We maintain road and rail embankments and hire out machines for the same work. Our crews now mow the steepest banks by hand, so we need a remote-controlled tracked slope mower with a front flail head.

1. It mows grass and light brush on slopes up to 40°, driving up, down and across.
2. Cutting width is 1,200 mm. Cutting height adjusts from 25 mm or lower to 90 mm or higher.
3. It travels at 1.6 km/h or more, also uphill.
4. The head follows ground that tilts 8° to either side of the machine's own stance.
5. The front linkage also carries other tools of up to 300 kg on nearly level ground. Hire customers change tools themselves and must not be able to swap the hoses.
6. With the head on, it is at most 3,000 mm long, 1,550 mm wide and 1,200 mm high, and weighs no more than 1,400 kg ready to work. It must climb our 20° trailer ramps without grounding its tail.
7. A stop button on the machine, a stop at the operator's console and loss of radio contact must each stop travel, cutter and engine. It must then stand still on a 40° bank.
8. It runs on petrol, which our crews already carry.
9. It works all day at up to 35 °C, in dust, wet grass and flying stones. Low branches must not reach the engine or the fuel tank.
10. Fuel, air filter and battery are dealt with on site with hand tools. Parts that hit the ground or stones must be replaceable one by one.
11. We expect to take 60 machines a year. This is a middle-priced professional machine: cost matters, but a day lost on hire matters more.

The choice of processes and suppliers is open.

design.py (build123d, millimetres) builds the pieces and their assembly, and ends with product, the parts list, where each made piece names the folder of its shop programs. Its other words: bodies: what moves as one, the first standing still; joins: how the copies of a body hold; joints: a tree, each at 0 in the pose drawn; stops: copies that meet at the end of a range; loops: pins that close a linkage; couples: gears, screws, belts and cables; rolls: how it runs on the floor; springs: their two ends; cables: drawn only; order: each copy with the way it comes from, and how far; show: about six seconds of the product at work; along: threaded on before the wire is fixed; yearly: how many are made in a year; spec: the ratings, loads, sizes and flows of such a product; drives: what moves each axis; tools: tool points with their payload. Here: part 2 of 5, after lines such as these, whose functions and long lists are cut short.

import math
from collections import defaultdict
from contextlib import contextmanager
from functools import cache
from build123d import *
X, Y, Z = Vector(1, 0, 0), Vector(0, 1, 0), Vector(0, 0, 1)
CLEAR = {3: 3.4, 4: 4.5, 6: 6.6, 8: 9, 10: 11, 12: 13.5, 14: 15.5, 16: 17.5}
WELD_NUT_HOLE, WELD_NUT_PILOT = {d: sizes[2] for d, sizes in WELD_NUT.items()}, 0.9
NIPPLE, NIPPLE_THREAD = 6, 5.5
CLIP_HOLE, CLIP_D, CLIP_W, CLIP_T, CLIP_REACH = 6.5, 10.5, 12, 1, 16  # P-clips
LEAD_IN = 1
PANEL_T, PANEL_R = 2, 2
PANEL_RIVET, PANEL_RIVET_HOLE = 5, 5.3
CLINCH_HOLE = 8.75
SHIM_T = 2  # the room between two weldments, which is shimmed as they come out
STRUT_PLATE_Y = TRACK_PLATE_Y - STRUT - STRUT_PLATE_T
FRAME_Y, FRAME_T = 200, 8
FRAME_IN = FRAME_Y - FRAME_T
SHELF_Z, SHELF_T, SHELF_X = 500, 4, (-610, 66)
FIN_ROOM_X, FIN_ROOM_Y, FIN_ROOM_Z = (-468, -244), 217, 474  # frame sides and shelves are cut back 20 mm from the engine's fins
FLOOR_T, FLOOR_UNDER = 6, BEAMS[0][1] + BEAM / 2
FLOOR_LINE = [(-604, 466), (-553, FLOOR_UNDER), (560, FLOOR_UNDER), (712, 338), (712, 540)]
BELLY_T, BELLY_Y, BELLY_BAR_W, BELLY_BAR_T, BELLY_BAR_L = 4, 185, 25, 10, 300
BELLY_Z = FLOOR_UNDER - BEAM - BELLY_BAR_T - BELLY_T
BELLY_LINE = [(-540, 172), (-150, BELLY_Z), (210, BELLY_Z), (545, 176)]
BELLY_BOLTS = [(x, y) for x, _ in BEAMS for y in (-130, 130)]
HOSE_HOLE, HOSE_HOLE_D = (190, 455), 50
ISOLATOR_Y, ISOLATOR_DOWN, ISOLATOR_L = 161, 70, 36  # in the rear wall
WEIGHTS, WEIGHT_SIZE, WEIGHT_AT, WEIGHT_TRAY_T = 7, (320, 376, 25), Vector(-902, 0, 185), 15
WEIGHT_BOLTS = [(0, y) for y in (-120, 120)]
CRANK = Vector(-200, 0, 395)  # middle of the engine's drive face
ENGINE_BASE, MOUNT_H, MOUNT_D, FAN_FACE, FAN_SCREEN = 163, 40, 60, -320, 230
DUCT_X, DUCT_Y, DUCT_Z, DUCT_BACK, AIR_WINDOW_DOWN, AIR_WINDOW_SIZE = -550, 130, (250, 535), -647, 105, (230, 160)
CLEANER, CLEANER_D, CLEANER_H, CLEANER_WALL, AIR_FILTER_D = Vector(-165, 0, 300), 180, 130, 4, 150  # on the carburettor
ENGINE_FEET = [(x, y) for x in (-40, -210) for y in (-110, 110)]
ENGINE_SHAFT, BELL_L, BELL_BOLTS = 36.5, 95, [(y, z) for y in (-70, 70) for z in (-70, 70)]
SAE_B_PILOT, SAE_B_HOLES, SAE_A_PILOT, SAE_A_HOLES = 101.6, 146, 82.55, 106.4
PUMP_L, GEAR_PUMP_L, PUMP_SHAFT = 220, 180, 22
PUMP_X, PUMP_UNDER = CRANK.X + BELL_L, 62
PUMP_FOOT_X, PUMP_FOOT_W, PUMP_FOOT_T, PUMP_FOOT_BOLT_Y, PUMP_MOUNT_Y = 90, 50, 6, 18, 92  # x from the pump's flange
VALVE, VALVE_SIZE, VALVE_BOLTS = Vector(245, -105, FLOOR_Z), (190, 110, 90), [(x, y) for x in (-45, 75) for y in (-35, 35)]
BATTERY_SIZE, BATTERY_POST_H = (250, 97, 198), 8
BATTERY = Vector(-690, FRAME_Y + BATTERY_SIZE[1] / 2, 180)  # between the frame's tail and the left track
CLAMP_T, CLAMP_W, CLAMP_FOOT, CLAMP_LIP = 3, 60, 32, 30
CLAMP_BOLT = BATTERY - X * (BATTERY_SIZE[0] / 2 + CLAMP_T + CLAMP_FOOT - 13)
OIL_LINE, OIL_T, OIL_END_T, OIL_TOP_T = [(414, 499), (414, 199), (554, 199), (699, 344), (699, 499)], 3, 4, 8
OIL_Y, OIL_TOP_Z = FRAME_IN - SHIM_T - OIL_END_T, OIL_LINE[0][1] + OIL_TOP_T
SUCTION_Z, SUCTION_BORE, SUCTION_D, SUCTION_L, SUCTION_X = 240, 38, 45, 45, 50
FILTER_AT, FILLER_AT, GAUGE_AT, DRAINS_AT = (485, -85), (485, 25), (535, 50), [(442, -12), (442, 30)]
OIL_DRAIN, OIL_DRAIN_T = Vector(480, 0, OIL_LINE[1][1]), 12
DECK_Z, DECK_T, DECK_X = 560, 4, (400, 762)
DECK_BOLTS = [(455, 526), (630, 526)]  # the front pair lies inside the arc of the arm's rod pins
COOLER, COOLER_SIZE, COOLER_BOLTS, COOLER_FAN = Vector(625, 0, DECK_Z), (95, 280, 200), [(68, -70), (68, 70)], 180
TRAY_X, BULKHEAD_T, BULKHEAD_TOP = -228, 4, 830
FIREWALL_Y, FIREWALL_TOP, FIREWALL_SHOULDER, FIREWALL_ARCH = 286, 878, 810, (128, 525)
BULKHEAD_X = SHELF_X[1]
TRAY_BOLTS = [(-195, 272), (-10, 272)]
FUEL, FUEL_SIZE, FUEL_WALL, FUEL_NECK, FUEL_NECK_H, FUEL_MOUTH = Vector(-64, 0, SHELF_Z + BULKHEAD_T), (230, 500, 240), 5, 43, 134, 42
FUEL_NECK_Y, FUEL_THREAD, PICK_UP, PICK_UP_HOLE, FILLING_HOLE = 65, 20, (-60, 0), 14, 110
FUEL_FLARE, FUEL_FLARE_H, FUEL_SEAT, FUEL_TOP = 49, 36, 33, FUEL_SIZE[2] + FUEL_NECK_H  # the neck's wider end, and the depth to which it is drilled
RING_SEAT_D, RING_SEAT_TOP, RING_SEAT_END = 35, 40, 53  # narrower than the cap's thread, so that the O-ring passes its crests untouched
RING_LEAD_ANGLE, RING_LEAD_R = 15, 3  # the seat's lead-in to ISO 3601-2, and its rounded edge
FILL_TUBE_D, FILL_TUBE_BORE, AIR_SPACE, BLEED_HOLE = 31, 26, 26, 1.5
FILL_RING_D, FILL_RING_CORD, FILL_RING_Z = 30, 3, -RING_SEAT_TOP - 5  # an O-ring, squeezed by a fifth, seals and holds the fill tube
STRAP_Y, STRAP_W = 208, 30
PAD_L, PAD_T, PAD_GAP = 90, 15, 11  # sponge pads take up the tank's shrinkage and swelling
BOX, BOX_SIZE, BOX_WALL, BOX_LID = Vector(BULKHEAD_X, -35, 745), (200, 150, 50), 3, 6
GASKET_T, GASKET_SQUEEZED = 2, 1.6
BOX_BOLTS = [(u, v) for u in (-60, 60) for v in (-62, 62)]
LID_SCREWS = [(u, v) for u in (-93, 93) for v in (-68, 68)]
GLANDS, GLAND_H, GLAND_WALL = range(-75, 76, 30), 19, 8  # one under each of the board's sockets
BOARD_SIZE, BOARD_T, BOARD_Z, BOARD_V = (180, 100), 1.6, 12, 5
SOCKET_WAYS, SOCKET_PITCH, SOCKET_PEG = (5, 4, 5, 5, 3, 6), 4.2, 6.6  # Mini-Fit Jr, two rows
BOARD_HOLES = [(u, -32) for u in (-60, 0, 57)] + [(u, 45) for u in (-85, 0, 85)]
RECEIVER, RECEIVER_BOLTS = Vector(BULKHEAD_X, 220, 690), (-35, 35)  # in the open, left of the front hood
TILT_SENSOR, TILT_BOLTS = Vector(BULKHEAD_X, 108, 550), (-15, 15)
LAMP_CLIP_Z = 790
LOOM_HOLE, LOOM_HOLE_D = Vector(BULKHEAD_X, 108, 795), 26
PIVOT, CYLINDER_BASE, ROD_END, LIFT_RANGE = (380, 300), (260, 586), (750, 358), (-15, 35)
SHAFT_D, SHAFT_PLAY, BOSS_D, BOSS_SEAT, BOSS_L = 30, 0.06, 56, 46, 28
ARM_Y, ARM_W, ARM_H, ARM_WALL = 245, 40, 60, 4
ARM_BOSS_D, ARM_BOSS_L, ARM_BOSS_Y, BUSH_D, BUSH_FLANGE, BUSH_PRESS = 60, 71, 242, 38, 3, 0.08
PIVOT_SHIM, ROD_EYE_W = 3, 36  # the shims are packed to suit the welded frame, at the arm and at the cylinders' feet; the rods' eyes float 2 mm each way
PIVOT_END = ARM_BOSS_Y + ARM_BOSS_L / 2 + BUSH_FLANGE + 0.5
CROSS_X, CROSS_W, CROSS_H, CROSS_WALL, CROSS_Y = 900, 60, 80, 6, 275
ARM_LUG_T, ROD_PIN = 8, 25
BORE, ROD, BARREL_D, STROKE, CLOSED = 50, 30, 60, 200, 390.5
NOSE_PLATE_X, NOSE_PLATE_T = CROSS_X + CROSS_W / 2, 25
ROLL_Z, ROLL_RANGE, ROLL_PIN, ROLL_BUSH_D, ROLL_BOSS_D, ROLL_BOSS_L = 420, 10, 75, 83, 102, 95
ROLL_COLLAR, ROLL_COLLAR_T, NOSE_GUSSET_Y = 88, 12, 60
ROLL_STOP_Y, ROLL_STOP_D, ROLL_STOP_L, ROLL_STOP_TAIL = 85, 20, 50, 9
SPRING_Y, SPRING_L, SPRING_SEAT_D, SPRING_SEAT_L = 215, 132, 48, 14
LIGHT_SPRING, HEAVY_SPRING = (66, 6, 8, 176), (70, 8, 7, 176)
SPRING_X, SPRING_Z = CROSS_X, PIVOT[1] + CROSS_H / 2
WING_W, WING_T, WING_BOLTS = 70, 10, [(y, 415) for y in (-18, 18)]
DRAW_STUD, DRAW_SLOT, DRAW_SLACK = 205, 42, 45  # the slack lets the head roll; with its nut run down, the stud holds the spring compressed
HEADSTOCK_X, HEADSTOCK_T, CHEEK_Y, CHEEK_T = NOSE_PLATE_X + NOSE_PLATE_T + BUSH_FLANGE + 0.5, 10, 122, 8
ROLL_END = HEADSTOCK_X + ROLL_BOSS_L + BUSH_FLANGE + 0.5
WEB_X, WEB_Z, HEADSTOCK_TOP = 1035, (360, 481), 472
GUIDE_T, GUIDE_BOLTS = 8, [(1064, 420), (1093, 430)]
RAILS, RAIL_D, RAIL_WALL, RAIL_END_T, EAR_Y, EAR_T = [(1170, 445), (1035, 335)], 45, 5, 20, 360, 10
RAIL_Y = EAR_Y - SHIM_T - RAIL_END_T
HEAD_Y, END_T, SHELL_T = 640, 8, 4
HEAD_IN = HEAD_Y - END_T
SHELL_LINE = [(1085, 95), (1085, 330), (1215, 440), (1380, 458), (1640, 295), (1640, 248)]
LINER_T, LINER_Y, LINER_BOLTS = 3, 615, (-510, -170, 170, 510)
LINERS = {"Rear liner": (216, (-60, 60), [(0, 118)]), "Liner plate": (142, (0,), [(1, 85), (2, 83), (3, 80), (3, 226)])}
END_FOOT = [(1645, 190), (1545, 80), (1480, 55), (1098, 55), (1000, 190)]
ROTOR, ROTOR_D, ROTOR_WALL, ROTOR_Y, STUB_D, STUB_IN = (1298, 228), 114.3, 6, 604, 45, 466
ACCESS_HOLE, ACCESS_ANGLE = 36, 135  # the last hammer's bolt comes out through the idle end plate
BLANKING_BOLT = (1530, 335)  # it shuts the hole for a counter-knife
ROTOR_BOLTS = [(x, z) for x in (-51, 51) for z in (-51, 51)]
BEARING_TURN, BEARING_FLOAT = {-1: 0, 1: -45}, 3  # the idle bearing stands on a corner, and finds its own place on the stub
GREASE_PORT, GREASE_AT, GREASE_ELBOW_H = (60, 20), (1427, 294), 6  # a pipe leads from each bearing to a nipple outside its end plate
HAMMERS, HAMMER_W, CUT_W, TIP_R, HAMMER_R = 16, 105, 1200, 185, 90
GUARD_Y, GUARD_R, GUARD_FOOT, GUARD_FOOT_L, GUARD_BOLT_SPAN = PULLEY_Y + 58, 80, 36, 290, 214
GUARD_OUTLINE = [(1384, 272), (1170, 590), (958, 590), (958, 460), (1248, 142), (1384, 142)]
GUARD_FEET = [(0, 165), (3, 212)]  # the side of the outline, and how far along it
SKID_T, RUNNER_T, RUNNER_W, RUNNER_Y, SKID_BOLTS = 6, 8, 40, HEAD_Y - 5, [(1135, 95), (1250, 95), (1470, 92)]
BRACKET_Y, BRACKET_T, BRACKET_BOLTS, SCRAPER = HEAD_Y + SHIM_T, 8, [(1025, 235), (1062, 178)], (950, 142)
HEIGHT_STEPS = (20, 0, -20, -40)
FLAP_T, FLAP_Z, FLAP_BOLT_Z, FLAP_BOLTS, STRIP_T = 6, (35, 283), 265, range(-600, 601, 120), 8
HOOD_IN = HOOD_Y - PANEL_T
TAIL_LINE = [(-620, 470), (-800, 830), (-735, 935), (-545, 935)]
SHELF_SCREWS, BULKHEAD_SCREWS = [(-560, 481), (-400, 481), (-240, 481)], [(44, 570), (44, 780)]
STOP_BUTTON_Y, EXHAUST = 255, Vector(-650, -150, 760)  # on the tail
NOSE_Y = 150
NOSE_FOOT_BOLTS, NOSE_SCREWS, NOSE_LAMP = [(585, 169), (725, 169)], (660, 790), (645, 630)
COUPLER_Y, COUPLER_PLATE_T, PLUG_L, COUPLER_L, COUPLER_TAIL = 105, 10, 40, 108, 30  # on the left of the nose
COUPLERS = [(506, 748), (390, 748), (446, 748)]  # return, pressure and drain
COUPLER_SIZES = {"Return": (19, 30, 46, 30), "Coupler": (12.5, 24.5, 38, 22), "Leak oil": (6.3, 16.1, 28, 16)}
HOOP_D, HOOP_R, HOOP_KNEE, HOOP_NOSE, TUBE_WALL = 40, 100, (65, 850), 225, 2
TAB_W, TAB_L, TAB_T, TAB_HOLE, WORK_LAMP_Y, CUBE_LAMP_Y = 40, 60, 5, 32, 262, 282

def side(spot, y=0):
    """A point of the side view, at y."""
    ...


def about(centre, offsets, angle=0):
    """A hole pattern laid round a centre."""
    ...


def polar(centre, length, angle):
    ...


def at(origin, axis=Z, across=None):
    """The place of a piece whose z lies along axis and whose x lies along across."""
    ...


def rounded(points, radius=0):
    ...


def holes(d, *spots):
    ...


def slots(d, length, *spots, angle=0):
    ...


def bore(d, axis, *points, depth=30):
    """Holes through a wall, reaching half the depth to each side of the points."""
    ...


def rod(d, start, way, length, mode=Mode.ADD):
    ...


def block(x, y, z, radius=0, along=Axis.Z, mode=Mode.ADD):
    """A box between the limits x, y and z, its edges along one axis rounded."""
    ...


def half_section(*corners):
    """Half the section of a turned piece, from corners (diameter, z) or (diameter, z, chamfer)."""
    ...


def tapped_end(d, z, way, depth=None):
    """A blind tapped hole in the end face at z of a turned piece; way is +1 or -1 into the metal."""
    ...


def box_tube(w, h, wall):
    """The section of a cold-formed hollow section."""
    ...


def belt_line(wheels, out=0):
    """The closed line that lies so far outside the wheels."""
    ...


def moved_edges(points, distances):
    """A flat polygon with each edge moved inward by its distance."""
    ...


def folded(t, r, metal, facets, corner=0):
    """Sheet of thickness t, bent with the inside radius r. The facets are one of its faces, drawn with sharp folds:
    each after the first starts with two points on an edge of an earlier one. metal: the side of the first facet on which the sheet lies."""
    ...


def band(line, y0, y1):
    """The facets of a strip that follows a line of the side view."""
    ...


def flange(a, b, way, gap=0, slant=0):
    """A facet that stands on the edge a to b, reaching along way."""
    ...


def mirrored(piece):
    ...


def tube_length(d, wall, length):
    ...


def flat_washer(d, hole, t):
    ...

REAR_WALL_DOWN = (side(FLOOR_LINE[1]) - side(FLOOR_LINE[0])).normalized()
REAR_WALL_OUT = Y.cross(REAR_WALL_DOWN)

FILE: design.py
def make_counterweight():
    with BuildPart() as part:
        with BuildSketch():
            RectangleRounded(*WEIGHT_SIZE[:2], 15)
            holes(20, *WEIGHT_BOLTS)
        extrude(amount=WEIGHT_SIZE[2])
    return part.part


def shim(size, slot):
    """It slides along +y over its bolt."""
    with BuildPart() as part:
        with BuildSketch():
            RectangleRounded(size, size, 3)
            slots(slot, size, (0, size / 2), angle=90)
        extrude(amount=SHIM_T)
    return part.part


def make_shim():
    return shim(30, CLEAR[8])


def make_head_shim():
    return shim(40, CLEAR[16])


def rear_wall_x(z):
    """Where the inside of the frame's rear wall lies at that height."""
    inside = side(FLOOR_LINE[0]) - REAR_WALL_OUT * FLOOR_T
    return (inside + REAR_WALL_DOWN * (z - inside.Z) / REAR_WALL_DOWN.Z).X


def make_fan_duct():
    """With its sides it walls the engine's fan off from the hot bay: the fan draws outside air through the rear wall."""
    foot, top = DUCT_Z
    with BuildPart() as part:
        add(folded(PANEL_T, PANEL_R, -X, band([(DUCT_X, foot), (DUCT_X, top), (DUCT_BACK, top)], -DUCT_Y, DUCT_Y)))
        bore(FAN_SCREEN, X, (DUCT_X, 0, CRANK.Z))
    return part.part


def make_duct_side():
    (foot, top), knee = DUCT_Z, FLOOR_LINE[0][1] + 4
    with BuildPart() as part:
        with BuildSketch(Plane.XZ):
            add(rounded([(DUCT_X + 3, foot), (DUCT_X + 3, top + 3), (DUCT_BACK, top + 3), (TAIL_LINE[0][0] + 7, knee), (rear_wall_x(knee), knee), (rear_wall_x(foot), foot)]))
        extrude(amount=PANEL_T / 2, both=True)
    return part.part


def make_fan_seal():
    return tube_length(2 * DUCT_Y, 14, CRANK.X + FAN_FACE - DUCT_X)


def make_shelf_right():
    a, b = (Vector(x, -HOOD_IN, SHELF_Z) for x in SHELF_X)
    with BuildPart() as part:
        add(folded(SHELF_T, SHELF_T, -Z, [flange(a, b, Y * (HOOD_IN - FRAME_IN)), flange(a, b, -Z * 30)], 3))
        block(FIN_ROOM_X, (-FIN_ROOM_Y, 0), (SHELF_Z - SHELF_T, SHELF_Z), 15, mode=Mode.SUBTRACT)
        bore(CLINCH_HOLE, Y, *[side(p, -HOOD_IN) for p in SHELF_SCREWS], depth=10)
        bore(CLINCH_HOLE, Z, *[(x, -y, SHELF_Z) for x, y in SHELF_NUTS], depth=10)
    return part.part


def make_shelf_left():
    return mirrored(make_shelf_right())


def make_shaft_boss():
    """Welded inside a frame side; z = 0 is the frame's outer face. A set screw holds the shaft."""
    end = FRAME_T + BOSS_L
    with BuildPart() as part:
        revolve(half_section((SHAFT_D + 0.2, 0, LEAD_IN), (BOSS_SEAT, 0, LEAD_IN), (BOSS_SEAT, FRAME_T), (BOSS_D, FRAME_T),
                             (BOSS_D, end, LEAD_IN), (SHAFT_D + 0.2, end, LEAD_IN)), Axis.Z)
        rod(8, (0, 0, end - 10), Y, BOSS_D, Mode.SUBTRACT)
    return part.part


def make_belly_plate():
    with BuildPart() as part:
        add(folded(BELLY_T, 6, Z, band(BELLY_LINE, -BELLY_Y, BELLY_Y), 15))
        bore(CLEAR[8], Z, *[(x, y, BELLY_Z) for x, y in BELLY_BOLTS])
    return part.part


def strap_line():
    x, top = FUEL.X - FUEL_SIZE[0] / 2 - PAD_GAP, FUEL.Z + FUEL_SIZE[2] + PAD_GAP
    return [(x - 28, FUEL.Z), (x, FUEL.Z), (x, top), (BULKHEAD_X - BULKHEAD_T, top), (BULKHEAD_X - BULKHEAD_T, top + 40)]


STRAP_FOOT_X, STRAP_TOP_Z = strap_line()[0][0] + 13, strap_line()[-1][1] - 13
SHELF_NUTS = [*TRAY_BOLTS, (STRAP_FOOT_X, STRAP_Y)]
STRAP_TOPS = [Vector(BULKHEAD_X, s * STRAP_Y, STRAP_TOP_Z) for s in (-1, 1)]
NOSE_BACKS = [Vector(BULKHEAD_X, s * (NOSE_Y + 17), z) for z in NOSE_SCREWS for s in (-1, 1)]
LAMP_CLIPS = [Vector(BULKHEAD_X, s * (WORK_LAMP_Y + CLIP_REACH), LAMP_CLIP_Z) for s in (-1, 1)]


def on_box(u, v, height=0):
    """A point of the control box: u across the machine, v up, height off the bulkhead."""
    return BOX + Vector(height, u, v)


BULKHEAD_MOUNTS = [*[on_box(u, v) for u, v in BOX_BOLTS], *[RECEIVER + Z * v for v in RECEIVER_BOLTS], *[TILT_SENSOR + Z * v for v in TILT_BOLTS]]
BOARD_POSTS = [(u, v + BOARD_V) for u, v in BOARD_HOLES]


def make_bulkhead():
    """The fuel tank's tray and the engine hood's front wall."""
    a, b = Vector(BULKHEAD_X, -HOOD_IN, SHELF_Z), Vector(BULKHEAD_X, HOOD_IN, SHELF_Z)
    wall = flange(a, b, Z * (BULKHEAD_TOP - SHELF_Z))
    returns = [flange(p + Z * 10, p + Z * (BULKHEAD_TOP - SHELF_Z - 20), -X * 40) for p in (a, b)]
    with BuildPart() as part:
        add(folded(BULKHEAD_T, BULKHEAD_T, -X, [wall, flange(a, b, X * (TRAY_X - BULKHEAD_X), gap=10), *returns], 5))
        block((TRAY_X - 30, CRANK.X + 30), (-FIREWALL_ARCH[0], FIREWALL_ARCH[0]), (SHELF_Z, FUEL.Z), 15, mode=Mode.SUBTRACT)  # room for the bell housing
        bore(CLEAR[6], Z, *[(x, s * y, SHELF_Z) for x, y in SHELF_NUTS for s in (-1, 1)])
        bore(CLINCH_HOLE, X, *STRAP_TOPS, *NOSE_BACKS, depth=10)
        bore(PANEL_RIVET_HOLE, X, *LAMP_CLIPS, depth=10)
        bore(CLEAR[6], X, *BULKHEAD_MOUNTS, depth=10)
        bore(CLINCH_HOLE, Y, *[side(p, s * HOOD_IN) for p in BULKHEAD_SCREWS for s in (-1, 1)], depth=10)
        bore(LOOM_HOLE_D, X, LOOM_HOLE, depth=10)
    return part.part


PICK_UP_AT = FUEL + Vector(*PICK_UP, FUEL_SIZE[2])
FIREWALL_HOLES = [Vector(TRAY_X, 0, PICK_UP_AT.Z + 17), Vector(TRAY_X, 104, LOOM_HOLE.Z)]  # fuel hose, engine cable


def make_firewall():
    """It stands on the tray, between the engine and the fuel tank."""
    (arch_y, arch_z), foot = FIREWALL_ARCH, FUEL.Z
    half = [(FIREWALL_Y, foot), (FIREWALL_Y, FIREWALL_SHOULDER), (FIREWALL_Y - 40, FIREWALL_TOP)]
    wall = [Vector(TRAY_X, y, z) for y, z in half + [(-y, z) for y, z in reversed(half)]]
    returns = [flange(wall[0], wall[1] - Z * 8, X * 60), flange(wall[-1], wall[-2] - Z * 8, X * 60)]
    with BuildPart() as part:
        add(folded(PANEL_T, PANEL_R, X, [wall, *returns]))
        block((TRAY_X, TRAY_X + PANEL_T), (-arch_y, arch_y), (foot - 20, arch_z), 10, Axis.X, Mode.SUBTRACT)
        bore(LOOM_HOLE_D, X, *FIREWALL_HOLES)
    return part.part


def make_tank_pad():
    """As it is before the tank squeezes it; it is stuck on at z = 0."""
    with BuildPart() as part:
        block((-PAD_L / 2, PAD_L / 2), (-STRAP_W / 2, STRAP_W / 2), (0, PAD_T))
    return part.part


def fuel_body(inset):
    l, w, h = FUEL_SIZE
    with BuildPart() as part:
        block((-l / 2 + inset, l / 2 - inset), (-w / 2 + inset, w / 2 - inset), (inset, h - inset))
        fillet(part.edges(), 25 - inset)
        rod(FUEL_NECK - 2 * inset, (0, FUEL_NECK_Y, h / 2), Z, h / 2 + FUEL_NECK_H - inset)
        fillet(part.edges(Select.LAST).filter_by(GeomType.CIRCLE).sort_by(Axis.Z)[0], 4 + inset)
        with Locations((0, FUEL_NECK_Y, 0)):
            knee, top = FUEL_TOP - FUEL_FLARE_H + inset * math.tan(math.radians(22.5)), FUEL_TOP - inset
            add(Solid.revolve(half_section((0, knee - 10), (FUEL_FLARE - 2 * inset - 20, knee - 10), (FUEL_FLARE - 2 * inset, knee), (FUEL_FLARE - 2 * inset, top), (0, top)), 360, Axis.Z))
    return part.part


def ring_seat():
    """What is milled out of the tank's neck for the fill tube's O-ring; z = 0 is the neck's mouth."""
    mouth = RING_SEAT_D + 2 * (RING_SEAT_TOP - FUEL_SEAT) * math.tan(math.radians(RING_LEAD_ANGLE))
    with BuildPart() as part:
        revolve(half_section((0, -FUEL_SEAT), (mouth, -FUEL_SEAT), (RING_SEAT_D, -RING_SEAT_TOP), (RING_SEAT_D, -RING_SEAT_END), (0, -RING_SEAT_END)), Axis.Z)
        fillet(part.edges().filter_by(GeomType.CIRCLE).sort_by(Axis.Z)[1], RING_LEAD_R)
    return part.part


def make_fuel_tank():
    with BuildPart() as part:
        add(fuel_body(0))
        add(fuel_body(FUEL_WALL), mode=Mode.SUBTRACT)
        for d, depth in ((FUEL_MOUTH - 2, FUEL_SEAT), (FUEL_MOUTH, FUEL_THREAD)):
            rod(d, (0, FUEL_NECK_Y, FUEL_TOP), -Z, depth, Mode.SUBTRACT)
        with Locations((0, FUEL_NECK_Y, FUEL_TOP)):
            add(ring_seat(), mode=Mode.SUBTRACT)
        bore(PICK_UP_HOLE, Z, (*PICK_UP, FUEL_SIZE[2]))
    return part.part


def make_fill_tube():
    """It reaches below the tank's top and stops the filling there, with a tenth of the tank left as air; that breathes to the cap through the bleed hole.
    z = 0 is the neck's mouth."""
    head, top, end = FUEL_MOUTH - 2.5, -FUEL_THREAD - 1, -FUEL_NECK_H - FUEL_WALL - AIR_SPACE
    land, land_end = RING_SEAT_D - 0.5, FILL_RING_Z - 4
    groove = [(land, FILL_RING_Z + 2), (FILL_RING_D + 0.2, FILL_RING_Z + 2), (FILL_RING_D + 0.2, FILL_RING_Z - 2), (land, FILL_RING_Z - 2)]
    with BuildPart() as part:
        revolve(half_section((FILL_TUBE_D, top), (head, top), (head, -FUEL_SEAT, 0.3), (land, -FUEL_SEAT), *groove, (land, land_end), (FILL_TUBE_D, land_end - 3),
                             (FILL_TUBE_D, end), (FILL_TUBE_BORE, end), (FILL_TUBE_BORE, -FUEL_SEAT)), Axis.Z)
        rod(BLEED_HOLE, (0, 0, -RING_SEAT_END - 5), X, FILL_TUBE_D, Mode.SUBTRACT)
    return part.part


def make_tank_stop():
    with BuildPart() as part:
        with BuildSketch(Plane.XZ):
            add(rounded([(-60, 0), (60, 0), (50, 70), (-50, 70)], 3))
        extrude(amount=BULKHEAD_T / 2, both=True)
    return part.part


def make_tank_strap():
    with BuildPart() as part:
        add(folded(PANEL_T, PANEL_R, Z, band(strap_line(), -STRAP_W / 2, STRAP_W / 2), 4))
        bore(CLEAR[6], Z, (STRAP_FOOT_X, 0, FUEL.Z))
        bore(CLEAR[6], X, (BULKHEAD_X - BULKHEAD_T, 0, STRAP_TOP_Z))
    return part.part


def make_oil_tank_shell():
    with BuildPart() as part:
        add(folded(OIL_T, 4, Z, band(OIL_LINE[1:], -OIL_Y, OIL_Y)))
        bore(18, Z, OIL_DRAIN)
    return part.part


def make_drain_boss():
    return flat_washer(36, 16, OIL_DRAIN_T)  # M16 x 1.5


def make_oil_tank_back():
    (x, top), (_, foot) = OIL_LINE[:2]
    with BuildPart() as part:
        block((x, x + OIL_T), (-OIL_Y, OIL_Y), (foot + OIL_T, top))
        bore(SUCTION_D + 0.4, X, (x, 0, SUCTION_Z))
    return part.part


def make_oil_tank_end():
    """It stands above the tank's top, and hangs on the bolts of the nose deck."""
    corners = moved_edges([Vector(p) for p in OIL_LINE], [-4, -4, -3, -4, -40])[0]
    with BuildPart() as part:
        with BuildSketch(Plane.XZ):
            add(rounded(corners, 8))
            holes(WELD_NUT_HOLE[8], *DECK_BOLTS)
        extrude(amount=OIL_END_T / 2, both=True)
    return part.part


def make_oil_tank_baffle():
    with BuildPart() as part:
        with BuildSketch(Plane.XZ):
            add(rounded([(OIL_LINE[0][0] + OIL_T, 215), (430, OIL_LINE[1][1] + OIL_T), (545, OIL_LINE[1][1] + OIL_T), (640, 330), (640, 420), (OIL_LINE[0][0] + OIL_T, 420)]))
        extrude(amount=OIL_T / 2, both=True)
    return part.part


def make_oil_tank_top():
    x0, x1 = OIL_LINE[0][0] - 3, OIL_LINE[-1][0] + 3
    with BuildPart() as part:
        with BuildSketch():
            add(rounded([(x0, -OIL_Y), (x1, -OIL_Y), (x1, OIL_Y), (x0, OIL_Y)]))
            holes(66, FILTER_AT)
            holes(8, *about(FILTER_AT, [(0, -45), (0, 45)]))
            holes(24, FILLER_AT)
            holes(16, GAUGE_AT)
            holes(20, *DRAINS_AT)
        extrude(amount=OIL_TOP_T)
    return part.part


def make_suction_spigot():
    with BuildPart() as part:
        revolve(half_section((SUCTION_BORE, -OIL_T), (SUCTION_D, -OIL_T), (SUCTION_D, 0), (SUCTION_D + 8, 0), (SUCTION_D + 8, 10, LEAD_IN), (SUCTION_D, 10),
                             (SUCTION_D, SUCTION_L, 2), (SUCTION_BORE, SUCTION_L)), Axis.Z)
    return part.part


NOSE_FEET = [Vector(x, s * y, DECK_Z) for x, y in NOSE_FOOT_BOLTS for s in (-1, 1)]
COOLER_FEET = [COOLER + Vector(u, v, 0) for u, v in COOLER_BOLTS]


def make_nose_deck():
    y = FRAME_Y + SHIM_T + DECK_T
    top = [Vector(x, s * y, DECK_Z) for x, s in zip((DECK_X[0], DECK_X[1], DECK_X[1], DECK_X[0]), (-1, -1, 1, 1))]
    with BuildPart() as part:
        add(folded(DECK_T, 6, -Z, [top, flange(top[0], top[1], -Z * 52), flange(top[2], top[3], -Z * 52)], 8))
        block((420, 560), (-145, 75), (DECK_Z - 10, DECK_Z), 20, mode=Mode.SUBTRACT)  # filter, filler and gauge
        bore(CLEAR[8], Y, *[side(p, s * y) for p in DECK_BOLTS for s in (-1, 1)])
        bore(WELD_NUT_HOLE[8], Z, *NOSE_FEET, *COOLER_FEET, depth=12)
    return part.part


def make_coupler_plate():
    (front, z), (back, _) = COUPLERS[:2]
    with BuildPart() as part:
        with BuildSketch(Plane.XZ):
            add(rounded([(DECK_X[0] + 8, DECK_Z), (front + 45, DECK_Z), (front + 30, z + 28), (back - 24, z + 28), (back - 24, z - 24)], 5))
            for spot, sizes in zip(COUPLERS, COUPLER_SIZES.values()):
                holes(sizes[3], spot)
        extrude(amount=COUPLER_PLATE_T)
    return part.part


def make_battery_tray():
    """Welded to the frame's left side. The battery slides in from behind, under the lip of its front wall."""
    l, w, h = BATTERY_SIZE
    back, front, outer = -l / 2 - CLAMP_T - CLAMP_FOOT, l / 2, w / 2 + 1.5
    facets = band([(back, 0), (front, 0), (front, h), (front - CLAMP_LIP, h)], FRAME_Y - BATTERY.Y, outer)
    wall = flange(Vector(back, outer, 0), Vector(front, outer, 0), Z * 90, gap=10)
    with BuildPart() as part:
        add(folded(CLAMP_T, CLAMP_T, -Z, [*facets, wall]))
        bore(CLEAR[8], Z, CLAMP_BOLT - BATTERY)
    return part.part


def make_battery_clamp():
    """It closes the tray, and reaches over the battery's rear edge."""
    back, h = -BATTERY_SIZE[0] / 2, BATTERY_SIZE[2]
    line = [(back - CLAMP_T - CLAMP_FOOT, 0), (back, 0), (back, h), (back + CLAMP_LIP, h)]
    with BuildPart() as part:
        add(folded(CLAMP_T, CLAMP_T, Z, band(line, -CLAMP_W / 2, CLAMP_W / 2), 4))
        bore(CLEAR[8], Z, CLAMP_BOLT - BATTERY)
    return part.part

def make_controller_board():
    with BuildPart() as part:
        with BuildSketch():
            Rectangle(*BOARD_SIZE)
            holes(3.2, *BOARD_HOLES)
            holes(3, *[(u + s * SOCKET_PITCH * (ways - 1) / 2, SOCKET_PEG - BOARD_SIZE[1] / 2) for u, ways in zip(GLANDS, SOCKET_WAYS) for s in (-1, 1)])
        extrude(amount=BOARD_T)
    return part.part


# ---------------------------------------------------------------- power pack and electrics: bought units

def make_engine():
    """Air-cooled 90 degree V-twin. The origin is the middle of its drive face; x is the crank."""
    with BuildPart() as barrel:
        block((-240, -70), (-50, 50), (60, 250), 15)
        for z in range(150, 236, 14):
            block((-246, -62), (-58, 58), (z, z + 5), 18)
        block((-225, -85), (-48, 48), (236, 290), 22, Axis.X)
    with BuildPart() as part:
        block((-250, 0), (-125, 125), (-ENGINE_BASE + 15, 110), 45, Axis.X)
        block((-240, -10), (-140, 140), (-ENGINE_BASE, -ENGINE_BASE + 30), 20)
        add([barrel.part.rotate(Axis.X, a) for a in (-45, 45)])
        rod(330, (-250, 0, 0), -X, 70)  # fan housing
        rod(FAN_SCREEN, (FAN_FACE, 0, 0), -X, 15)  # intake screen
        block((-320, -250), (-175, 175), (60, 235), 50, Axis.X)
        block((-215, -95), (-55, 55), (100, 300), 15)  # carburettor
        rod(76, (-250, 145, -60), X, 170)  # starter
        rod(76, (-130, -120, -50), -Y, 60)  # oil filter
        rod(ENGINE_SHAFT + 0.1, (0, 0, 0), -X, 60, Mode.SUBTRACT)
        for x, y in ENGINE_FEET:
            rod(10, (x, y, -ENGINE_BASE), Z, 24, Mode.SUBTRACT)
        for y, z in BELL_BOLTS:
            rod(10, (0, y, z), -X, 24, Mode.SUBTRACT)
    return part.part


def make_air_cleaner():
    """An upright cyclone can, open at the top, under the hood's lid; a post takes its cover's wing screw."""
    with BuildPart() as part:
        rod(CLEANER_D, (0, 0, 0), Z, CLEANER_H)
        rod(56, (45, 0, 45), -Y, 150)  # inlet
        rod(CLEANER_D - 2 * CLEANER_WALL, (0, 0, CLEANER_WALL), Z, CLEANER_H, Mode.SUBTRACT)
        rod(16, (0, 0, 0), Z, CLEANER_H)
        rod(6, (0, 0, CLEANER_H), -Z, 14, Mode.SUBTRACT)
    return part.part


def make_air_filter():
    return tube_length(AIR_FILTER_D, 30, CLEANER_H - CLEANER_WALL)


def make_air_cleaner_cover():
    with BuildPart() as part:
        revolve(half_section((CLEAR[6], 0), (CLEANER_D + 0.6, 0), (CLEANER_D + 0.6, -10), (CLEANER_D + 6, -10), (CLEANER_D + 6, CLEANER_WALL, 2), (CLEAR[6], CLEANER_WALL)), Axis.Z)
    return part.part


def make_silencer():
    centre = EXHAUST - CRANK
    with BuildPart() as part:
        rod(130, (centre.X, -210, centre.Z), Y, 420)
        fillet(part.edges().filter_by(GeomType.CIRCLE), 15)
        rod(42, centre, -X, 120)
        for y in (-110, 110):
            rod(38, (centre.X, y, centre.Z - 20), X, 165)
            rod(38, (-285, y, 235), Z, centre.Z - 236)
    return part.part


def make_crankshaft():
    with BuildPart() as part:
        rod(ENGINE_SHAFT, (-59.9, 0, 0), X, 104.9)
    return part.part


def make_coupling():
    with BuildPart() as part:
        rod(80, (8, 0, 0), X, 74)
        rod(ENGINE_SHAFT, (8, 0, 0), X, 37, Mode.SUBTRACT)
        rod(PUMP_SHAFT, (52, 0, 0), X, 30, Mode.SUBTRACT)
    return part.part


def make_bell_housing():
    """Along z, from the engine's face to an SAE B pad."""
    with BuildPart() as part:
        revolve(half_section((150, 0), (226, 0), (226, 12), (166, 12), (150, BELL_L - 20), (176, BELL_L - 20), (176, BELL_L),
                             (SAE_B_PILOT, BELL_L, LEAD_IN), (SAE_B_PILOT, BELL_L - 20), (134, BELL_L - 20)), Axis.Z)
        bore(CLEAR[10], Z, *[(u, v, 0) for u, v in BELL_BOLTS], depth=24)
        bore(12, Z, *[(u * SAE_B_HOLES / 2, 0, BELL_L) for u in (-1, 1)], depth=40)
    return part.part


SERVOS, SOLENOID_Y, SOLENOID_Z = (50, 160), 75, 70


def make_travel_pump():
    """Tandem piston pump along x: SAE B flange behind, SAE A pad in front."""
    with BuildPart() as part:
        block((0, 14), (-88, 88), (-56, 56), 40, Axis.X)
        rod(SAE_B_PILOT - 0.05, (0, 0, 0), -X, 9)
        block((14, 95), (-56, 56), (-PUMP_UNDER, 55), 20, Axis.X)
        block((95, PUMP_L), (-68, 68), (-PUMP_UNDER, 55), 14, Axis.X)
        for x in SERVOS:
            block((x - 25, x + 25), (-30, 30), (55, 84), 5)
            rod(32, (x, -SOLENOID_Y, SOLENOID_Z), Y, 2 * SOLENOID_Y)  # proportional solenoids
        rod(PUMP_SHAFT + 0.1, (-9, 0, 0), X, 50, Mode.SUBTRACT)
        rod(SAE_A_PILOT, (PUMP_L, 0, 0), -X, 8, Mode.SUBTRACT)
        bore(CLEAR[12], X, *[(0, s * SAE_B_HOLES / 2, 0) for s in (-1, 1)], depth=28)
        bore(10, X, *[(PUMP_L, s * SAE_A_HOLES / 2, 0) for s in (-1, 1)], depth=44)
        bore(10, Z, *[(PUMP_FOOT_X, s * PUMP_FOOT_BOLT_Y, -PUMP_UNDER) for s in (-1, 1)], depth=40)
    return part.part


def make_pump_foot():
    """It carries the pumps on the two front mounts. x lies across the machine; z = 0 lies on the mounts."""
    top = ENGINE_BASE - PUMP_UNDER
    half = [(PUMP_MOUNT_Y + MOUNT_D / 2, PUMP_FOOT_T), (58, PUMP_FOOT_T), (40, top)]
    with BuildPart() as part:
        add(folded(PUMP_FOOT_T, PUMP_FOOT_T, -Z, band(half + [(-x, z) for x, z in reversed(half)], -PUMP_FOOT_W / 2, PUMP_FOOT_W / 2), 8))
        bore(CLEAR[10], Z, *[(s * x, 0, z) for x, z in ((PUMP_MOUNT_Y, 0), (PUMP_FOOT_BOLT_Y, top)) for s in (-1, 1)], depth=2 * PUMP_FOOT_T)
    return part.part


def make_pump_shaft():
    with BuildPart() as part:
        rod(PUMP_SHAFT, (52 - BELL_L, 0, 0), X, BELL_L - 52 + 40.9)
    return part.part


def make_gear_pump():
    with BuildPart() as part:
        block((0, 12), (-65, 65), (-45, 45), 30, Axis.X)
        rod(SAE_A_PILOT - 0.05, (0, 0, 0), -X, 6)
        block((12, 115), (-41, 41), (-48, 48), 16, Axis.X)
        block((115, GEAR_PUMP_L), (-36, 36), (-42, 42), 16, Axis.X)
        rod(SUCTION_D, (SUCTION_X, 0, 0), -Z, CRANK.Z - SUCTION_Z + SUCTION_D / 2 + 3)  # suction elbow
        rod(SUCTION_D - 1, (SUCTION_X, 0, SUCTION_Z - CRANK.Z), X, SUCTION_L)
        bore(CLEAR[10], X, *[(0, s * SAE_A_HOLES / 2, 0) for s in (-1, 1)], depth=24)
    return part.part


def make_engine_mount():
    """Its rubber is shut in by a steel bell, which stops it after 3 mm in any direction."""
    with BuildPart() as part:
        revolve(half_section((10, 0), (MOUNT_D, 0), (MOUNT_D, 4), (MOUNT_D - 12, 4), (MOUNT_D - 12, 10), (MOUNT_D, 10), (MOUNT_D, MOUNT_H, 5),
                             (10, MOUNT_H), (10, MOUNT_H + 20), (0, MOUNT_H + 20), (0, 20), (10, 20)), Axis.Z)
    return part.part


VALVE_COILS = [(x, -32) for x in range(-72, 73, 36)]  # rotor, raise, lower, float, brakes


def make_valve_block():
    l, w, h = VALVE_SIZE
    with BuildPart() as part:
        block((-l / 2, l / 2), (-w / 2, w / 2), (0, h), 3)
        for x, y in VALVE_COILS:
            rod(33, (x, y, h), Z, 50)
        bore(8, Z, *[(x, y, 0) for x, y in VALVE_BOLTS], depth=40)
    return part.part


def make_return_filter():
    with BuildPart() as part:
        rod(64, (0, 0, 0), -Z, 190)
        block((-38, 38), (-57, 57), (0, 10), 30)
        rod(70, (0, 0, 10), Z, 105)
        rod(36, (0, 0, 90), X, 48)  # G3/4 inlet
        bore(CLEAR[8], Z, (0, -45, 0), (0, 45, 0), depth=20)
    return part.part


def make_filler():
    with BuildPart() as part:
        revolve(half_section((18, -10), (24, -10), (24, 0), (36, 0), (36, 70), (60, 70), (60, 105, 6), (0, 105), (0, 70), (18, 70)), Axis.Z)
    return part.part


def make_oil_gauge():
    with BuildPart() as part:
        revolve(half_section((0, -150), (12, -150), (12, -10), (16, -10), (16, 0), (27, 0), (27, 14), (18, 14), (18, 45), (0, 45)), Axis.Z)
    return part.part


def make_drain_plug():
    with BuildPart() as part:
        with BuildSketch():
            RegularPolygon(8.5, 6, major_radius=False)
        extrude(amount=9)
        revolve(half_section((0, -12), (16, -12), (16, 0), (21, 0), (21, 3), (0, 3)), Axis.Z)
    return part.part


COUPLER_NOSE_L = 18


def coupler_plug(kind):
    """z = 0 is the shoulder of its bulkhead thread. It ends inside the front hood, which lifts off past it."""
    _, nose, sleeve, d = COUPLER_SIZES[kind]
    with BuildPart() as part:
        revolve(half_section((0, -COUPLER_TAIL), (d - 3, -COUPLER_TAIL), (d - 3, -COUPLER_PLATE_T), (d, -COUPLER_PLATE_T), (d, 0), (sleeve - 4, 0),
                             (sleeve - 4, PLUG_L - COUPLER_NOSE_L, 1), (nose, PLUG_L - COUPLER_NOSE_L), (nose, PLUG_L, 1), (0, PLUG_L)), Axis.Z)
    return part.part


def coupler_socket(kind):
    """The hose's half; z = 0 is the plug's shoulder."""
    mouth, (_, nose, sleeve, _) = PLUG_L - COUPLER_NOSE_L, COUPLER_SIZES[kind]
    with BuildPart() as part:
        revolve(half_section((0, PLUG_L), (nose, PLUG_L), (nose, mouth), (sleeve, mouth, 1), (sleeve, mouth + 50, 1),
                             (sleeve - 6, mouth + 50), (sleeve - 6, COUPLER_L, 1), (0, COUPLER_L)), Axis.Z)
    return part.part


def make_oil_cooler():
    l, w, h = COOLER_SIZE
    with BuildPart() as part:
        block((-l / 2, l / 2), (-w / 2, w / 2), (0, h), 4, Axis.X)
        block((l / 2, l / 2 + 34), (-w / 2, w / 2), (0, 4))
        rod(COOLER_FAN, (-l / 2, 0, h / 2 + 5), -X, 30)  # fan ring
        rod(80, (-l / 2 - 30, 0, h / 2 + 5), -X, 22)
        for z in range(24, h - 20, 12):
            block((l / 2 - 6, l / 2), (-w / 2 + 20, w / 2 - 20), (z, z + 7), mode=Mode.SUBTRACT)
        bore(CLEAR[8], Z, *[(u, v, 0) for u, v in COOLER_BOLTS], depth=8)
    return part.part


BATTERY_POSTS = [Vector(s * 70, -20, BATTERY_SIZE[2] + BATTERY_POST_H) for s in (1, -1)]  # plus, minus


def make_battery():
    l, w, h = BATTERY_SIZE
    with BuildPart() as part:
        block((-l / 2, l / 2), (-w / 2, w / 2), (0, h), 4, Axis.Y)
        for post in BATTERY_POSTS:
            rod(16, post, -Z, BATTERY_POST_H)
    return part.part


def make_isolator():
    """z = 0 lies on the inside of the frame; the key stands outside."""
    with BuildPart() as part:
        rod(54, (0, 0, 0), -Z, ISOLATOR_L)
        rod(24, (0, 0, 0), Z, 22)
        block((-10, 10), (-3, 3), (22, 42), 2)
    return part.part


def make_panel_nut():
    with BuildPart() as part:
        with BuildSketch():
            RegularPolygon(16, 6, major_radius=False)
            holes(24, (0, 0))
        extrude(amount=6)
    return part.part


def make_stop_button():
    """z = 0 lies on the outside of the hood; the contact block passes through the hole."""
    with BuildPart() as part:
        revolve(half_section((0, -45), (20, -45), (20, -14), (24, -14), (24, 0), (34, 0), (34, 8), (20, 8), (20, 16), (42, 16), (42, 30, 6), (0, 30)), Axis.Z)
    return part.part


def make_fill_tube_ring():
    with BuildPart() as part:
        Torus((FILL_RING_D + FILL_RING_CORD) / 2, FILL_RING_CORD / 2)
    return part.part


def make_fuel_cap():
    with BuildPart() as part:
        revolve(half_section((0, -16), (FUEL_MOUTH, -16), (FUEL_MOUTH, 0), (60, 0), (60, 14, 3), (0, 14)), Axis.Z)
    return part.part


def make_fuel_pick_up():
    """z = 0 lies on the tank's top; its hose tail points along -x."""
    with BuildPart() as part:
        rod(PICK_UP_HOLE - 6, (0, 0, 3), -Z, FUEL_SIZE[2] - 8)
        rod(16, (0, 0, 3), Z, 22)
        rod(10, (0, 0, 17), -X, 20)
    return part.part


def make_fuel_grommet():
    return grommet(PICK_UP_HOLE, FUEL_WALL)


def make_control_box():
    """z = 0 lies on the bulkhead; the glands point to -y."""
    l, w, h = BOX_SIZE
    with BuildPart() as part:
        block((-l / 2, l / 2), (-w / 2, w / 2), (0, h), 7)
        block((-l / 2 + BOX_WALL, l / 2 - BOX_WALL), (-w / 2 + GLAND_WALL, w / 2 - BOX_WALL), (BOX_WALL, h), 4, mode=Mode.SUBTRACT)
        for spots, across, top, d, start, depth in ((LID_SCREWS, 12, h, 4, h - 16, 16), (BOARD_POSTS, 7, BOARD_Z, 3, BOARD_Z - 8, 8), (BOX_BOLTS, 13, 9.5, 6, 0, 8)):
            for u, v in spots:
                rod(across, (u, v, 0), Z, top)
                rod(d, (u, v, start), Z, depth, Mode.SUBTRACT)
        bore(20, Y, *[(u, -w / 2, GLAND_H) for u in GLANDS], depth=2 * GLAND_WALL)
    return part.part


def make_control_box_lid():
    l, w, _ = BOX_SIZE
    with BuildPart() as part:
        block((-l / 2, l / 2), (-w / 2, w / 2), (0, BOX_LID), 7)
        bore(CLEAR[4], Z, *[(u, v, 0) for u, v in LID_SCREWS])
    return part.part


def make_control_box_gasket():
    l, w, _ = BOX_SIZE
    with BuildPart() as part:
        with BuildSketch():
            RectangleRounded(l, w, 7)
            RectangleRounded(l - 10, w - 10, 30, mode=Mode.SUBTRACT)
            holes(CLEAR[4], *LID_SCREWS)
        extrude(amount=GASKET_T)
    return part.part


def make_gland():
    with BuildPart() as part:
        with BuildSketch():
            RegularPolygon(12, 6, major_radius=False)
        extrude(amount=6)
        rod(23, (0, 0, 6), Z, 18)
        rod(20, (0, 0, 0), -Z, 8)
        bore(13, Z, (0, 0, 0), depth=50)
    return part.part


def make_receiver():
    with BuildPart() as part:
        block((-32, 32), (-55, 55), (0, 36), 8)
        rod(10, (0, 55, 28), Y, 85)  # aerial
        bore(6, Z, *[(0, v, 0) for v in RECEIVER_BOLTS], depth=24)
    return part.part


def make_tilt_sensor():
    with BuildPart() as part:
        block((-24, 24), (-26, 26), (0, 24), 6)
        bore(6, Z, *[(0, v, 0) for v in TILT_BOLTS], depth=24)
    return part.part


def grommet(hole, t):
    """It sits in a wall from z = 0 to t."""
    with BuildPart() as part:
        revolve(half_section((hole - 6, -3), (hole + 8, -3, 1.5), (hole + 8, 0), (hole, 0), (hole, t), (hole + 3, t), (hole, t + 3), (hole - 6, t + 3)), Axis.Z)
    return part.part


def make_hose_grommet():
    return grommet(HOSE_HOLE_D, FRAME_T)


def make_loom_grommet():
    return grommet(LOOM_HOLE_D, BULKHEAD_T)


def make_firewall_grommet():
    return grommet(LOOM_HOLE_D, PANEL_T)


def make_filler_collar():
    """A membrane grommet in the tank's cover; it grips the tank's neck, so that spilt fuel runs off outside."""
    hole, upright = FILLING_HOLE, Plane(FILLER_COLLAR).to_local_coords(ON_LID + Z)
    with BuildPart() as part:
        revolve(half_section((0, -3), (hole + 14, -3, 1.5), (hole + 14, 0), (hole, 0), (hole, PANEL_T), (hole + 3, PANEL_T), (hole, PANEL_T + 3),
                             (hole - 8, PANEL_T + 3), (hole - 8, 0), (0, 0)), Axis.Z)
        rod(FUEL_FLARE - 0.6, upright * -15, upright, 30, Mode.SUBTRACT)
    return part.part


def make_access_plug():
    with BuildPart() as part:
        add(grommet(ACCESS_HOLE, END_T))
        rod(ACCESS_HOLE, (0, 0, -3), Z, 3)
    return part.part


def make_work_lamp():
    """It shines along +z; the tapped boss in its back is the origin."""
    with BuildPart() as part:
        block((-50, 50), (-78, 14), (0, 26), 8)
        block((-44, 44), (-72, 8), (26, 28), 5)
        rod(8, (0, 0, 0), Z, 16, Mode.SUBTRACT)
    return part.part


def make_cube_lamp():
    """It shines along +x; the tapped boss in its foot is the origin."""
    with BuildPart() as part:
        block((-20, 38), (-33, 33), (0, 56), 10, Axis.X)
        for y in range(-24, 25, 12):
            block((-32, -20), (y - 2, y + 2), (8, 48))
        block((35, 38), (-27, 27), (6, 50), 6, Axis.X, Mode.SUBTRACT)
        rod(8, (0, 0, 0), Z, 16, Mode.SUBTRACT)
    return part.part


# ---------------------------------------------------------------- lift arm and roll joint

def tapped_bar(d, half, thread):
    with BuildPart() as part:
        revolve(half_section((0, -half), (d, -half, LEAD_IN), (d, half, LEAD_IN), (0, half)), Axis.Z)
        tapped_end(thread, -half, 1)
        tapped_end(thread, half, -1)
    return part.part


def make_pivot_shaft():
    return tapped_bar(SHAFT_D - SHAFT_PLAY, PIVOT_END, 12)


def make_cylinder_shaft():
    return tapped_bar(SHAFT_D - SHAFT_PLAY, STRUT_PLATE_Y, 12)


def greased_boss(d, hole, length, stock=0, facing=0):
    """A nipple on +x fills the room between its two bushes. The stock is bored out, and the facing cut off each end, after welding."""
    rough, edge, start, end = hole - stock, LEAD_IN + facing, -facing, length + facing
    with BuildPart() as part:
        revolve(half_section((rough, start, edge + stock / 2), (d, start, edge), (d, end, edge), (rough, end, edge + stock / 2)), Axis.Z)
        rod(NIPPLE, (0, 0, length / 2), X, d, Mode.SUBTRACT)
    return part.part


def make_pivot_shim():
    return flat_washer(42, SHAFT_D + 0.1, PIVOT_SHIM)


def flanged_bush(hole, d, length):
    """z = 0 is the flange's seat; the shank points to -z. Pressed in, its bore closes by most of the interference."""
    with BuildPart() as part:
        revolve(half_section((hole, -length, 0.5), (d + BUSH_PRESS, -length, LEAD_IN), (d + BUSH_PRESS, 0), (d + 12, 0),
                             (d + 12, BUSH_FLANGE), (hole, BUSH_FLANGE, LEAD_IN)), Axis.Z)
    return part.part


def make_arm_boss():
    return greased_boss(ARM_BOSS_D, BUSH_D, ARM_BOSS_L)


def make_arm_bush():
    return flanged_bush(SHAFT_D + BUSH_PRESS, BUSH_D, 28)


ARM_START = PIVOT[0] + ARM_BOSS_D / 2


def make_arm_beam():
    with BuildPart() as part:
        extrude(box_tube(ARM_W, ARM_H, ARM_WALL), CROSS_X - CROSS_W / 2 - ARM_START, dir=Z)
        bore(5, Y, (0, -ARM_H / 2, 60), depth=3 * ARM_WALL)  # vent
    return part.part


def make_arm_cheek():
    """Lies on the beam's side: it takes the pivot boss at one end and the cylinder's pin on its horn."""
    (px, pz), (rx, rz) = PIVOT, ROD_END
    with BuildPart() as part:
        with BuildSketch(Plane.XZ):
            add(Face(belt_line([(PIVOT, ARM_BOSS_D / 2 + 12), ((px + 110, pz), 20)])))
            add(rounded([(px, pz - 20), (rx + 80, pz - 20), (rx + 80, pz + 20), (px, pz + 20)], 8))
            add(Face(belt_line([((rx - 90, pz), 20), ((rx + 55, pz), 20), (ROD_END, 30)])))
            holes(ARM_BOSS_D + 0.4, PIVOT)
            holes(ROD_PIN + 0.2, ROD_END)
        extrude(amount=ARM_LUG_T / 2, both=True)
    return part.part


def make_arm_cross_tube():
    with BuildPart() as part:
        extrude(box_tube(CROSS_W, CROSS_H, CROSS_WALL), CROSS_Y, dir=Z, both=True)
        bore(WELD_NUT_HOLE[10], Y, *[(0, CROSS_H / 2, s * SPRING_Y) for s in (-1, 1)], depth=3 * CROSS_WALL)
    return part.part


def make_nose_plate():
    """x lies across the machine, y up; the origin is the roll axis."""
    foot = PIVOT[1] - CROSS_H / 2 + 14 - ROLL_Z
    with BuildPart() as part:
        with BuildSketch():
            add(rounded([(-130, foot), (130, foot), (120, 30), (45, 63), (-45, 63), (-120, 30)], 15))
            holes(ROLL_PIN + 0.3, (0, 0))
            holes(ROLL_STOP_D + 0.4, (-ROLL_STOP_Y, 0), (ROLL_STOP_Y, 0))
        extrude(amount=NOSE_PLATE_T)
    return part.part


def make_nose_gusset():
    z = PIVOT[1] + CROSS_H / 2
    with BuildPart() as part:
        with BuildSketch(Plane.XZ):
            add(rounded([(NOSE_PLATE_X - 48, z), (NOSE_PLATE_X, z), (NOSE_PLATE_X, z + 115), (NOSE_PLATE_X - 10, z + 115), (NOSE_PLATE_X - 48, z + 12)]))
        extrude(amount=ARM_LUG_T / 2, both=True)
    return part.part


def make_roll_pin():
    """z = 0 lies on the nose plate. It runs through the plate at its full diameter, and only the collar behind it is welded."""
    end, d = ROLL_END - NOSE_PLATE_X - NOSE_PLATE_T, ROLL_PIN - SHAFT_PLAY
    tail = -NOSE_PLATE_T - ROLL_COLLAR_T
    with BuildPart() as part:
        revolve(half_section((0, tail), (ROLL_COLLAR, tail, LEAD_IN), (ROLL_COLLAR, -NOSE_PLATE_T), (d, -NOSE_PLATE_T), (d, end, LEAD_IN), (0, end)), Axis.Z)
        tapped_end(16, end, -1)
    return part.part


def make_roll_stop():
    with BuildPart() as part:
        rod(ROLL_STOP_D, (0, 0, -ROLL_STOP_TAIL), Z, ROLL_STOP_L)
    return part.part


def make_roll_washer():
    return flat_washer(ROLL_BUSH_D + 12, CLEAR[16], 8)


ROD_PIN_L = ARM_W + 2 * ARM_LUG_T + 0.5


def make_rod_pin():
    with BuildPart() as part:
        revolve(half_section((0, -4), (34, -4, LEAD_IN), (34, 0), (ROD_PIN - SHAFT_PLAY, 0), (ROD_PIN - SHAFT_PLAY, ROD_PIN_L, LEAD_IN), (0, ROD_PIN_L)), Axis.Z)
        tapped_end(12, ROD_PIN_L, -1)
    return part.part


PISTON_T, PISTON_REST, BARREL_L, CYLINDER_PORTS, PORT_H = 30, 45, 335, ((-9, 60), (9, 300)), 38
CYLINDER_FOOT_W = 2 * (ARM_Y - FRAME_Y - PIVOT_SHIM) - 1


def make_cylinder_barrel():
    """Along z from the base pin, which lies along x."""
    top = PISTON_REST + STROKE + PISTON_T
    with BuildPart() as part:
        revolve(half_section((0, 18), (BARREL_D, 18, 8), (BARREL_D, BARREL_L, 3), (ROD + 0.1, BARREL_L),
                             (ROD + 0.1, top), (BORE, top), (BORE, PISTON_REST), (0, PISTON_REST)), Axis.Z)
        rod(50, (-CYLINDER_FOOT_W / 2, 0, 0), X, CYLINDER_FOOT_W)
        bore(SHAFT_D + 0.04, X, (0, 0, 0), depth=120)
        for x, z in CYLINDER_PORTS:
            block((x - 9, x + 9), (BORE / 2 + 1, PORT_H + 9), (z - 11, z + 11), 3)  # G1/4 banjo
    return part.part


def make_cylinder_rod():
    """Along -z from the eye."""
    back = PISTON_REST - CLOSED
    with BuildPart() as part:
        revolve(half_section((0, back), (BORE - 0.1, back), (BORE - 0.1, back + PISTON_T), (ROD, back + PISTON_T), (ROD, -15), (0, -15)), Axis.Z)
        rod(46, (-ROD_EYE_W / 2, 0, 0), X, ROD_EYE_W)
        bore(ROD_PIN + 0.04, X, (0, 0, 0), depth=60)
    return part.part


def make_headstock_plate():
    """x lies across the machine, y up. The arm's two pins in its curved slots limit the roll."""
    with BuildPart() as part:
        with BuildSketch():
            half = [(140, -150), (140, -50), (SPRING_Y + WING_W / 2 + 5, -25), (SPRING_Y + WING_W / 2 + 5, 35), (140, 65)]
            add(rounded(half + [(-x, y) for x, y in reversed(half)], 15))
            holes(ROLL_BOSS_D + 0.4, (0, 0))
            holes(CLEAR[10], *[(s * SPRING_Y + y, z - ROLL_Z) for y, z in WING_BOLTS for s in (-1, 1)])
            for angle in (0, 180):
                arc = Edge.make_circle(ROLL_STOP_Y, start_angle=angle - ROLL_RANGE + 0.32, end_angle=angle + ROLL_RANGE - 0.32)
                SlotArc(arc, ROLL_STOP_D + 1, mode=Mode.SUBTRACT)
        extrude(amount=HEADSTOCK_T)
    return part.part


CHEEK_IN, ROLL_NIPPLE_X = CHEEK_Y - CHEEK_T / 2, HEADSTOCK_X + ROLL_BOSS_L / 2


def make_headstock_web():
    """It holds the roll boss's front end between the cheeks. x lies across the machine, y up; the origin is the roll axis."""
    foot, top = (z - ROLL_Z for z in WEB_Z)
    with BuildPart() as part:
        with BuildSketch():
            add(rounded([(-CHEEK_IN, foot), (CHEEK_IN, foot), (CHEEK_IN, top), (-CHEEK_IN, top)]))
            holes(ROLL_BOSS_D + 0.4, (0, 0))
        extrude(amount=CHEEK_T)
    return part.part


def make_headstock_top():
    """It closes plate, web and cheeks to a box, against a knock on the head's end."""
    back = HEADSTOCK_X + HEADSTOCK_T
    with BuildPart() as part:
        with BuildSketch():
            add(rounded([(back, -CHEEK_IN), (WEB_X, -CHEEK_IN), (WEB_X, CHEEK_IN), (back, CHEEK_IN)]))
            holes(26, (ROLL_NIPPLE_X, 0))
        extrude(amount=CHEEK_T)
    return part.part


def make_spring_bracket():
    """It reaches back from the headstock, over a spring."""
    top = SPRING_Z + SPRING_L + WING_T
    with BuildPart() as part:
        add(folded(WING_T, 12, -Z, band([(CROSS_X - 32, top), (HEADSTOCK_X, top), (HEADSTOCK_X, 399)], -WING_W / 2, WING_W / 2), 10))
        bore(10, X, *[(HEADSTOCK_X, y, z) for y, z in WING_BOLTS], depth=2 * WING_T)
        with BuildSketch(Plane.XY.offset(top)):
            with Locations((CROSS_X, 0)):
                SlotOverall(DRAW_SLOT, CLEAR[10], rotation=90)
        extrude(amount=-WING_T, mode=Mode.SUBTRACT)
    return part.part


def make_spring_seat():
    return tube_length(SPRING_SEAT_D, TUBE_WALL, SPRING_SEAT_L)


def make_draw_stud():
    with BuildPart() as part:
        rod(10, (0, 0, 0), Z, DRAW_STUD)
    return part.part


def make_roll_spring():
    return tube_length(*LIGHT_SPRING[:2], SPRING_L)


def make_heavy_roll_spring():
    return tube_length(*HEAVY_SPRING[:2], SPRING_L)


def make_headstock_cheek():
    x = HEADSTOCK_X + HEADSTOCK_T
    with BuildPart() as part:
        with BuildSketch(Plane.XZ):
            add(Face(belt_line([((x, 315), 25), (RAILS[1], 34), (RAILS[0], 31), ((x, 458), 25)])))
            add(rounded([(x - 40, 250), (x, 250), (x, 500), (x - 40, 500)]), mode=Mode.SUBTRACT)
            holes(RAIL_D + 0.4, *RAILS)
            holes(8, *GUIDE_BOLTS)
        extrude(amount=CHEEK_T / 2, both=True)
    return part.part


def make_hose_guide():
    """The head's three hoses lie in its hook."""
    with BuildPart() as part:
        with BuildSketch(Plane.XZ):
            add(rounded([(1030, 395), (1108, 418), (1104, 458), (1014, 472), (1028, 538), (1078, 534), (1068, 562), (1012, 554), (994, 470)], 8))
            holes(CLEAR[8], *GUIDE_BOLTS)
        extrude(amount=GUIDE_T / 2, both=True)
    return part.part


def make_roll_boss():
    return greased_boss(ROLL_BOSS_D, ROLL_BUSH_D, ROLL_BOSS_L)


def make_roll_bush():
    return flanged_bush(ROLL_PIN + BUSH_PRESS, ROLL_BUSH_D, 35)


def make_head_rail():
    return tube_length(RAIL_D, RAIL_WALL, 2 * RAIL_Y)


def make_rail_end():
    return flat_washer(RAIL_D - RAIL_WALL, 16, RAIL_END_T)


# ---------------------------------------------------------------- flail head

def liner_places(name):
    """x lies across the head, y along the shell's facet, z into the head."""
    places = []
    for facet, along in LINERS[name][2]:
        a, b = (side(p) for p in SHELL_LINE[facet:facet + 2])
        way = (b - a).normalized()
        places.append(at(a + way * along + Y.cross(way) * SHELL_T, Y.cross(way), Y))
    return places


def liner_holes(name):
    return [(y, v) for y in LINER_BOLTS for v in LINERS[name][1]]


def liner(name):
    """A flat wear plate, bolted inside the shell."""
    with BuildPart() as part:
        with BuildSketch():
            RectangleRounded(2 * LINER_Y, LINERS[name][0], 5)
            holes(CLEAR[8], *liner_holes(name))
        extrude(amount=LINER_T)
    return part.part


def make_rear_liner():
    return liner("Rear liner")


def make_liner_plate():
    return liner("Liner plate")


def make_head_shell():
    with BuildPart() as part:
        add(folded(SHELL_T, 6, X, band(SHELL_LINE, -HEAD_IN, HEAD_IN)))
        bore(CLEAR[8], X, *[(SHELL_LINE[-1][0], y, FLAP_BOLT_Z) for y in FLAP_BOLTS])
        for name in LINERS:
            for place in liner_places(name):
                bore(CLEAR[8], Plane(place).z_dir, *[(place * Pos(*spot, 0)).position for spot in liner_holes(name)], depth=12)
    return part.part


def end_plate_sketch(top, s):
    """What both end plates share: the holes for bearing, skid and roller bracket."""
    with BuildSketch() as sketch:
        add(rounded(END_FOOT + top, 20))
        holes(WELD_NUT_HOLE[14], *about(ROTOR, ROTOR_BOLTS, BEARING_TURN[s]))
        holes(CLEAR[10], *SKID_BOLTS)
        holes(8, BLANKING_BOLT, GREASE_AT)
        holes(CLEAR[12], *[(x, z + up) for x, z in BRACKET_BOLTS for up in HEIGHT_STEPS])
    return sketch.sketch


def guard_foot(edge, distance):
    """The place of a foot of the belt guard: x along the guard's rim, z off the end plate."""
    a, b = (side(GUARD_OUTLINE[k], -HEAD_Y) for k in (edge, edge + 1))
    along = (b - a).normalized()
    return at(a + along * distance + Y.cross(along) * GUARD_FOOT / 2, -Y, along)


GUARD_BOLTS = [(p.X, p.Z) for foot in GUARD_FEET for s in (-1, 1) for p in [(guard_foot(*foot) * Pos(s * GUARD_BOLT_SPAN / 2, 0, 0)).position]]
ACCESS_AT = polar(ROTOR, HAMMER_R, ACCESS_ANGLE)
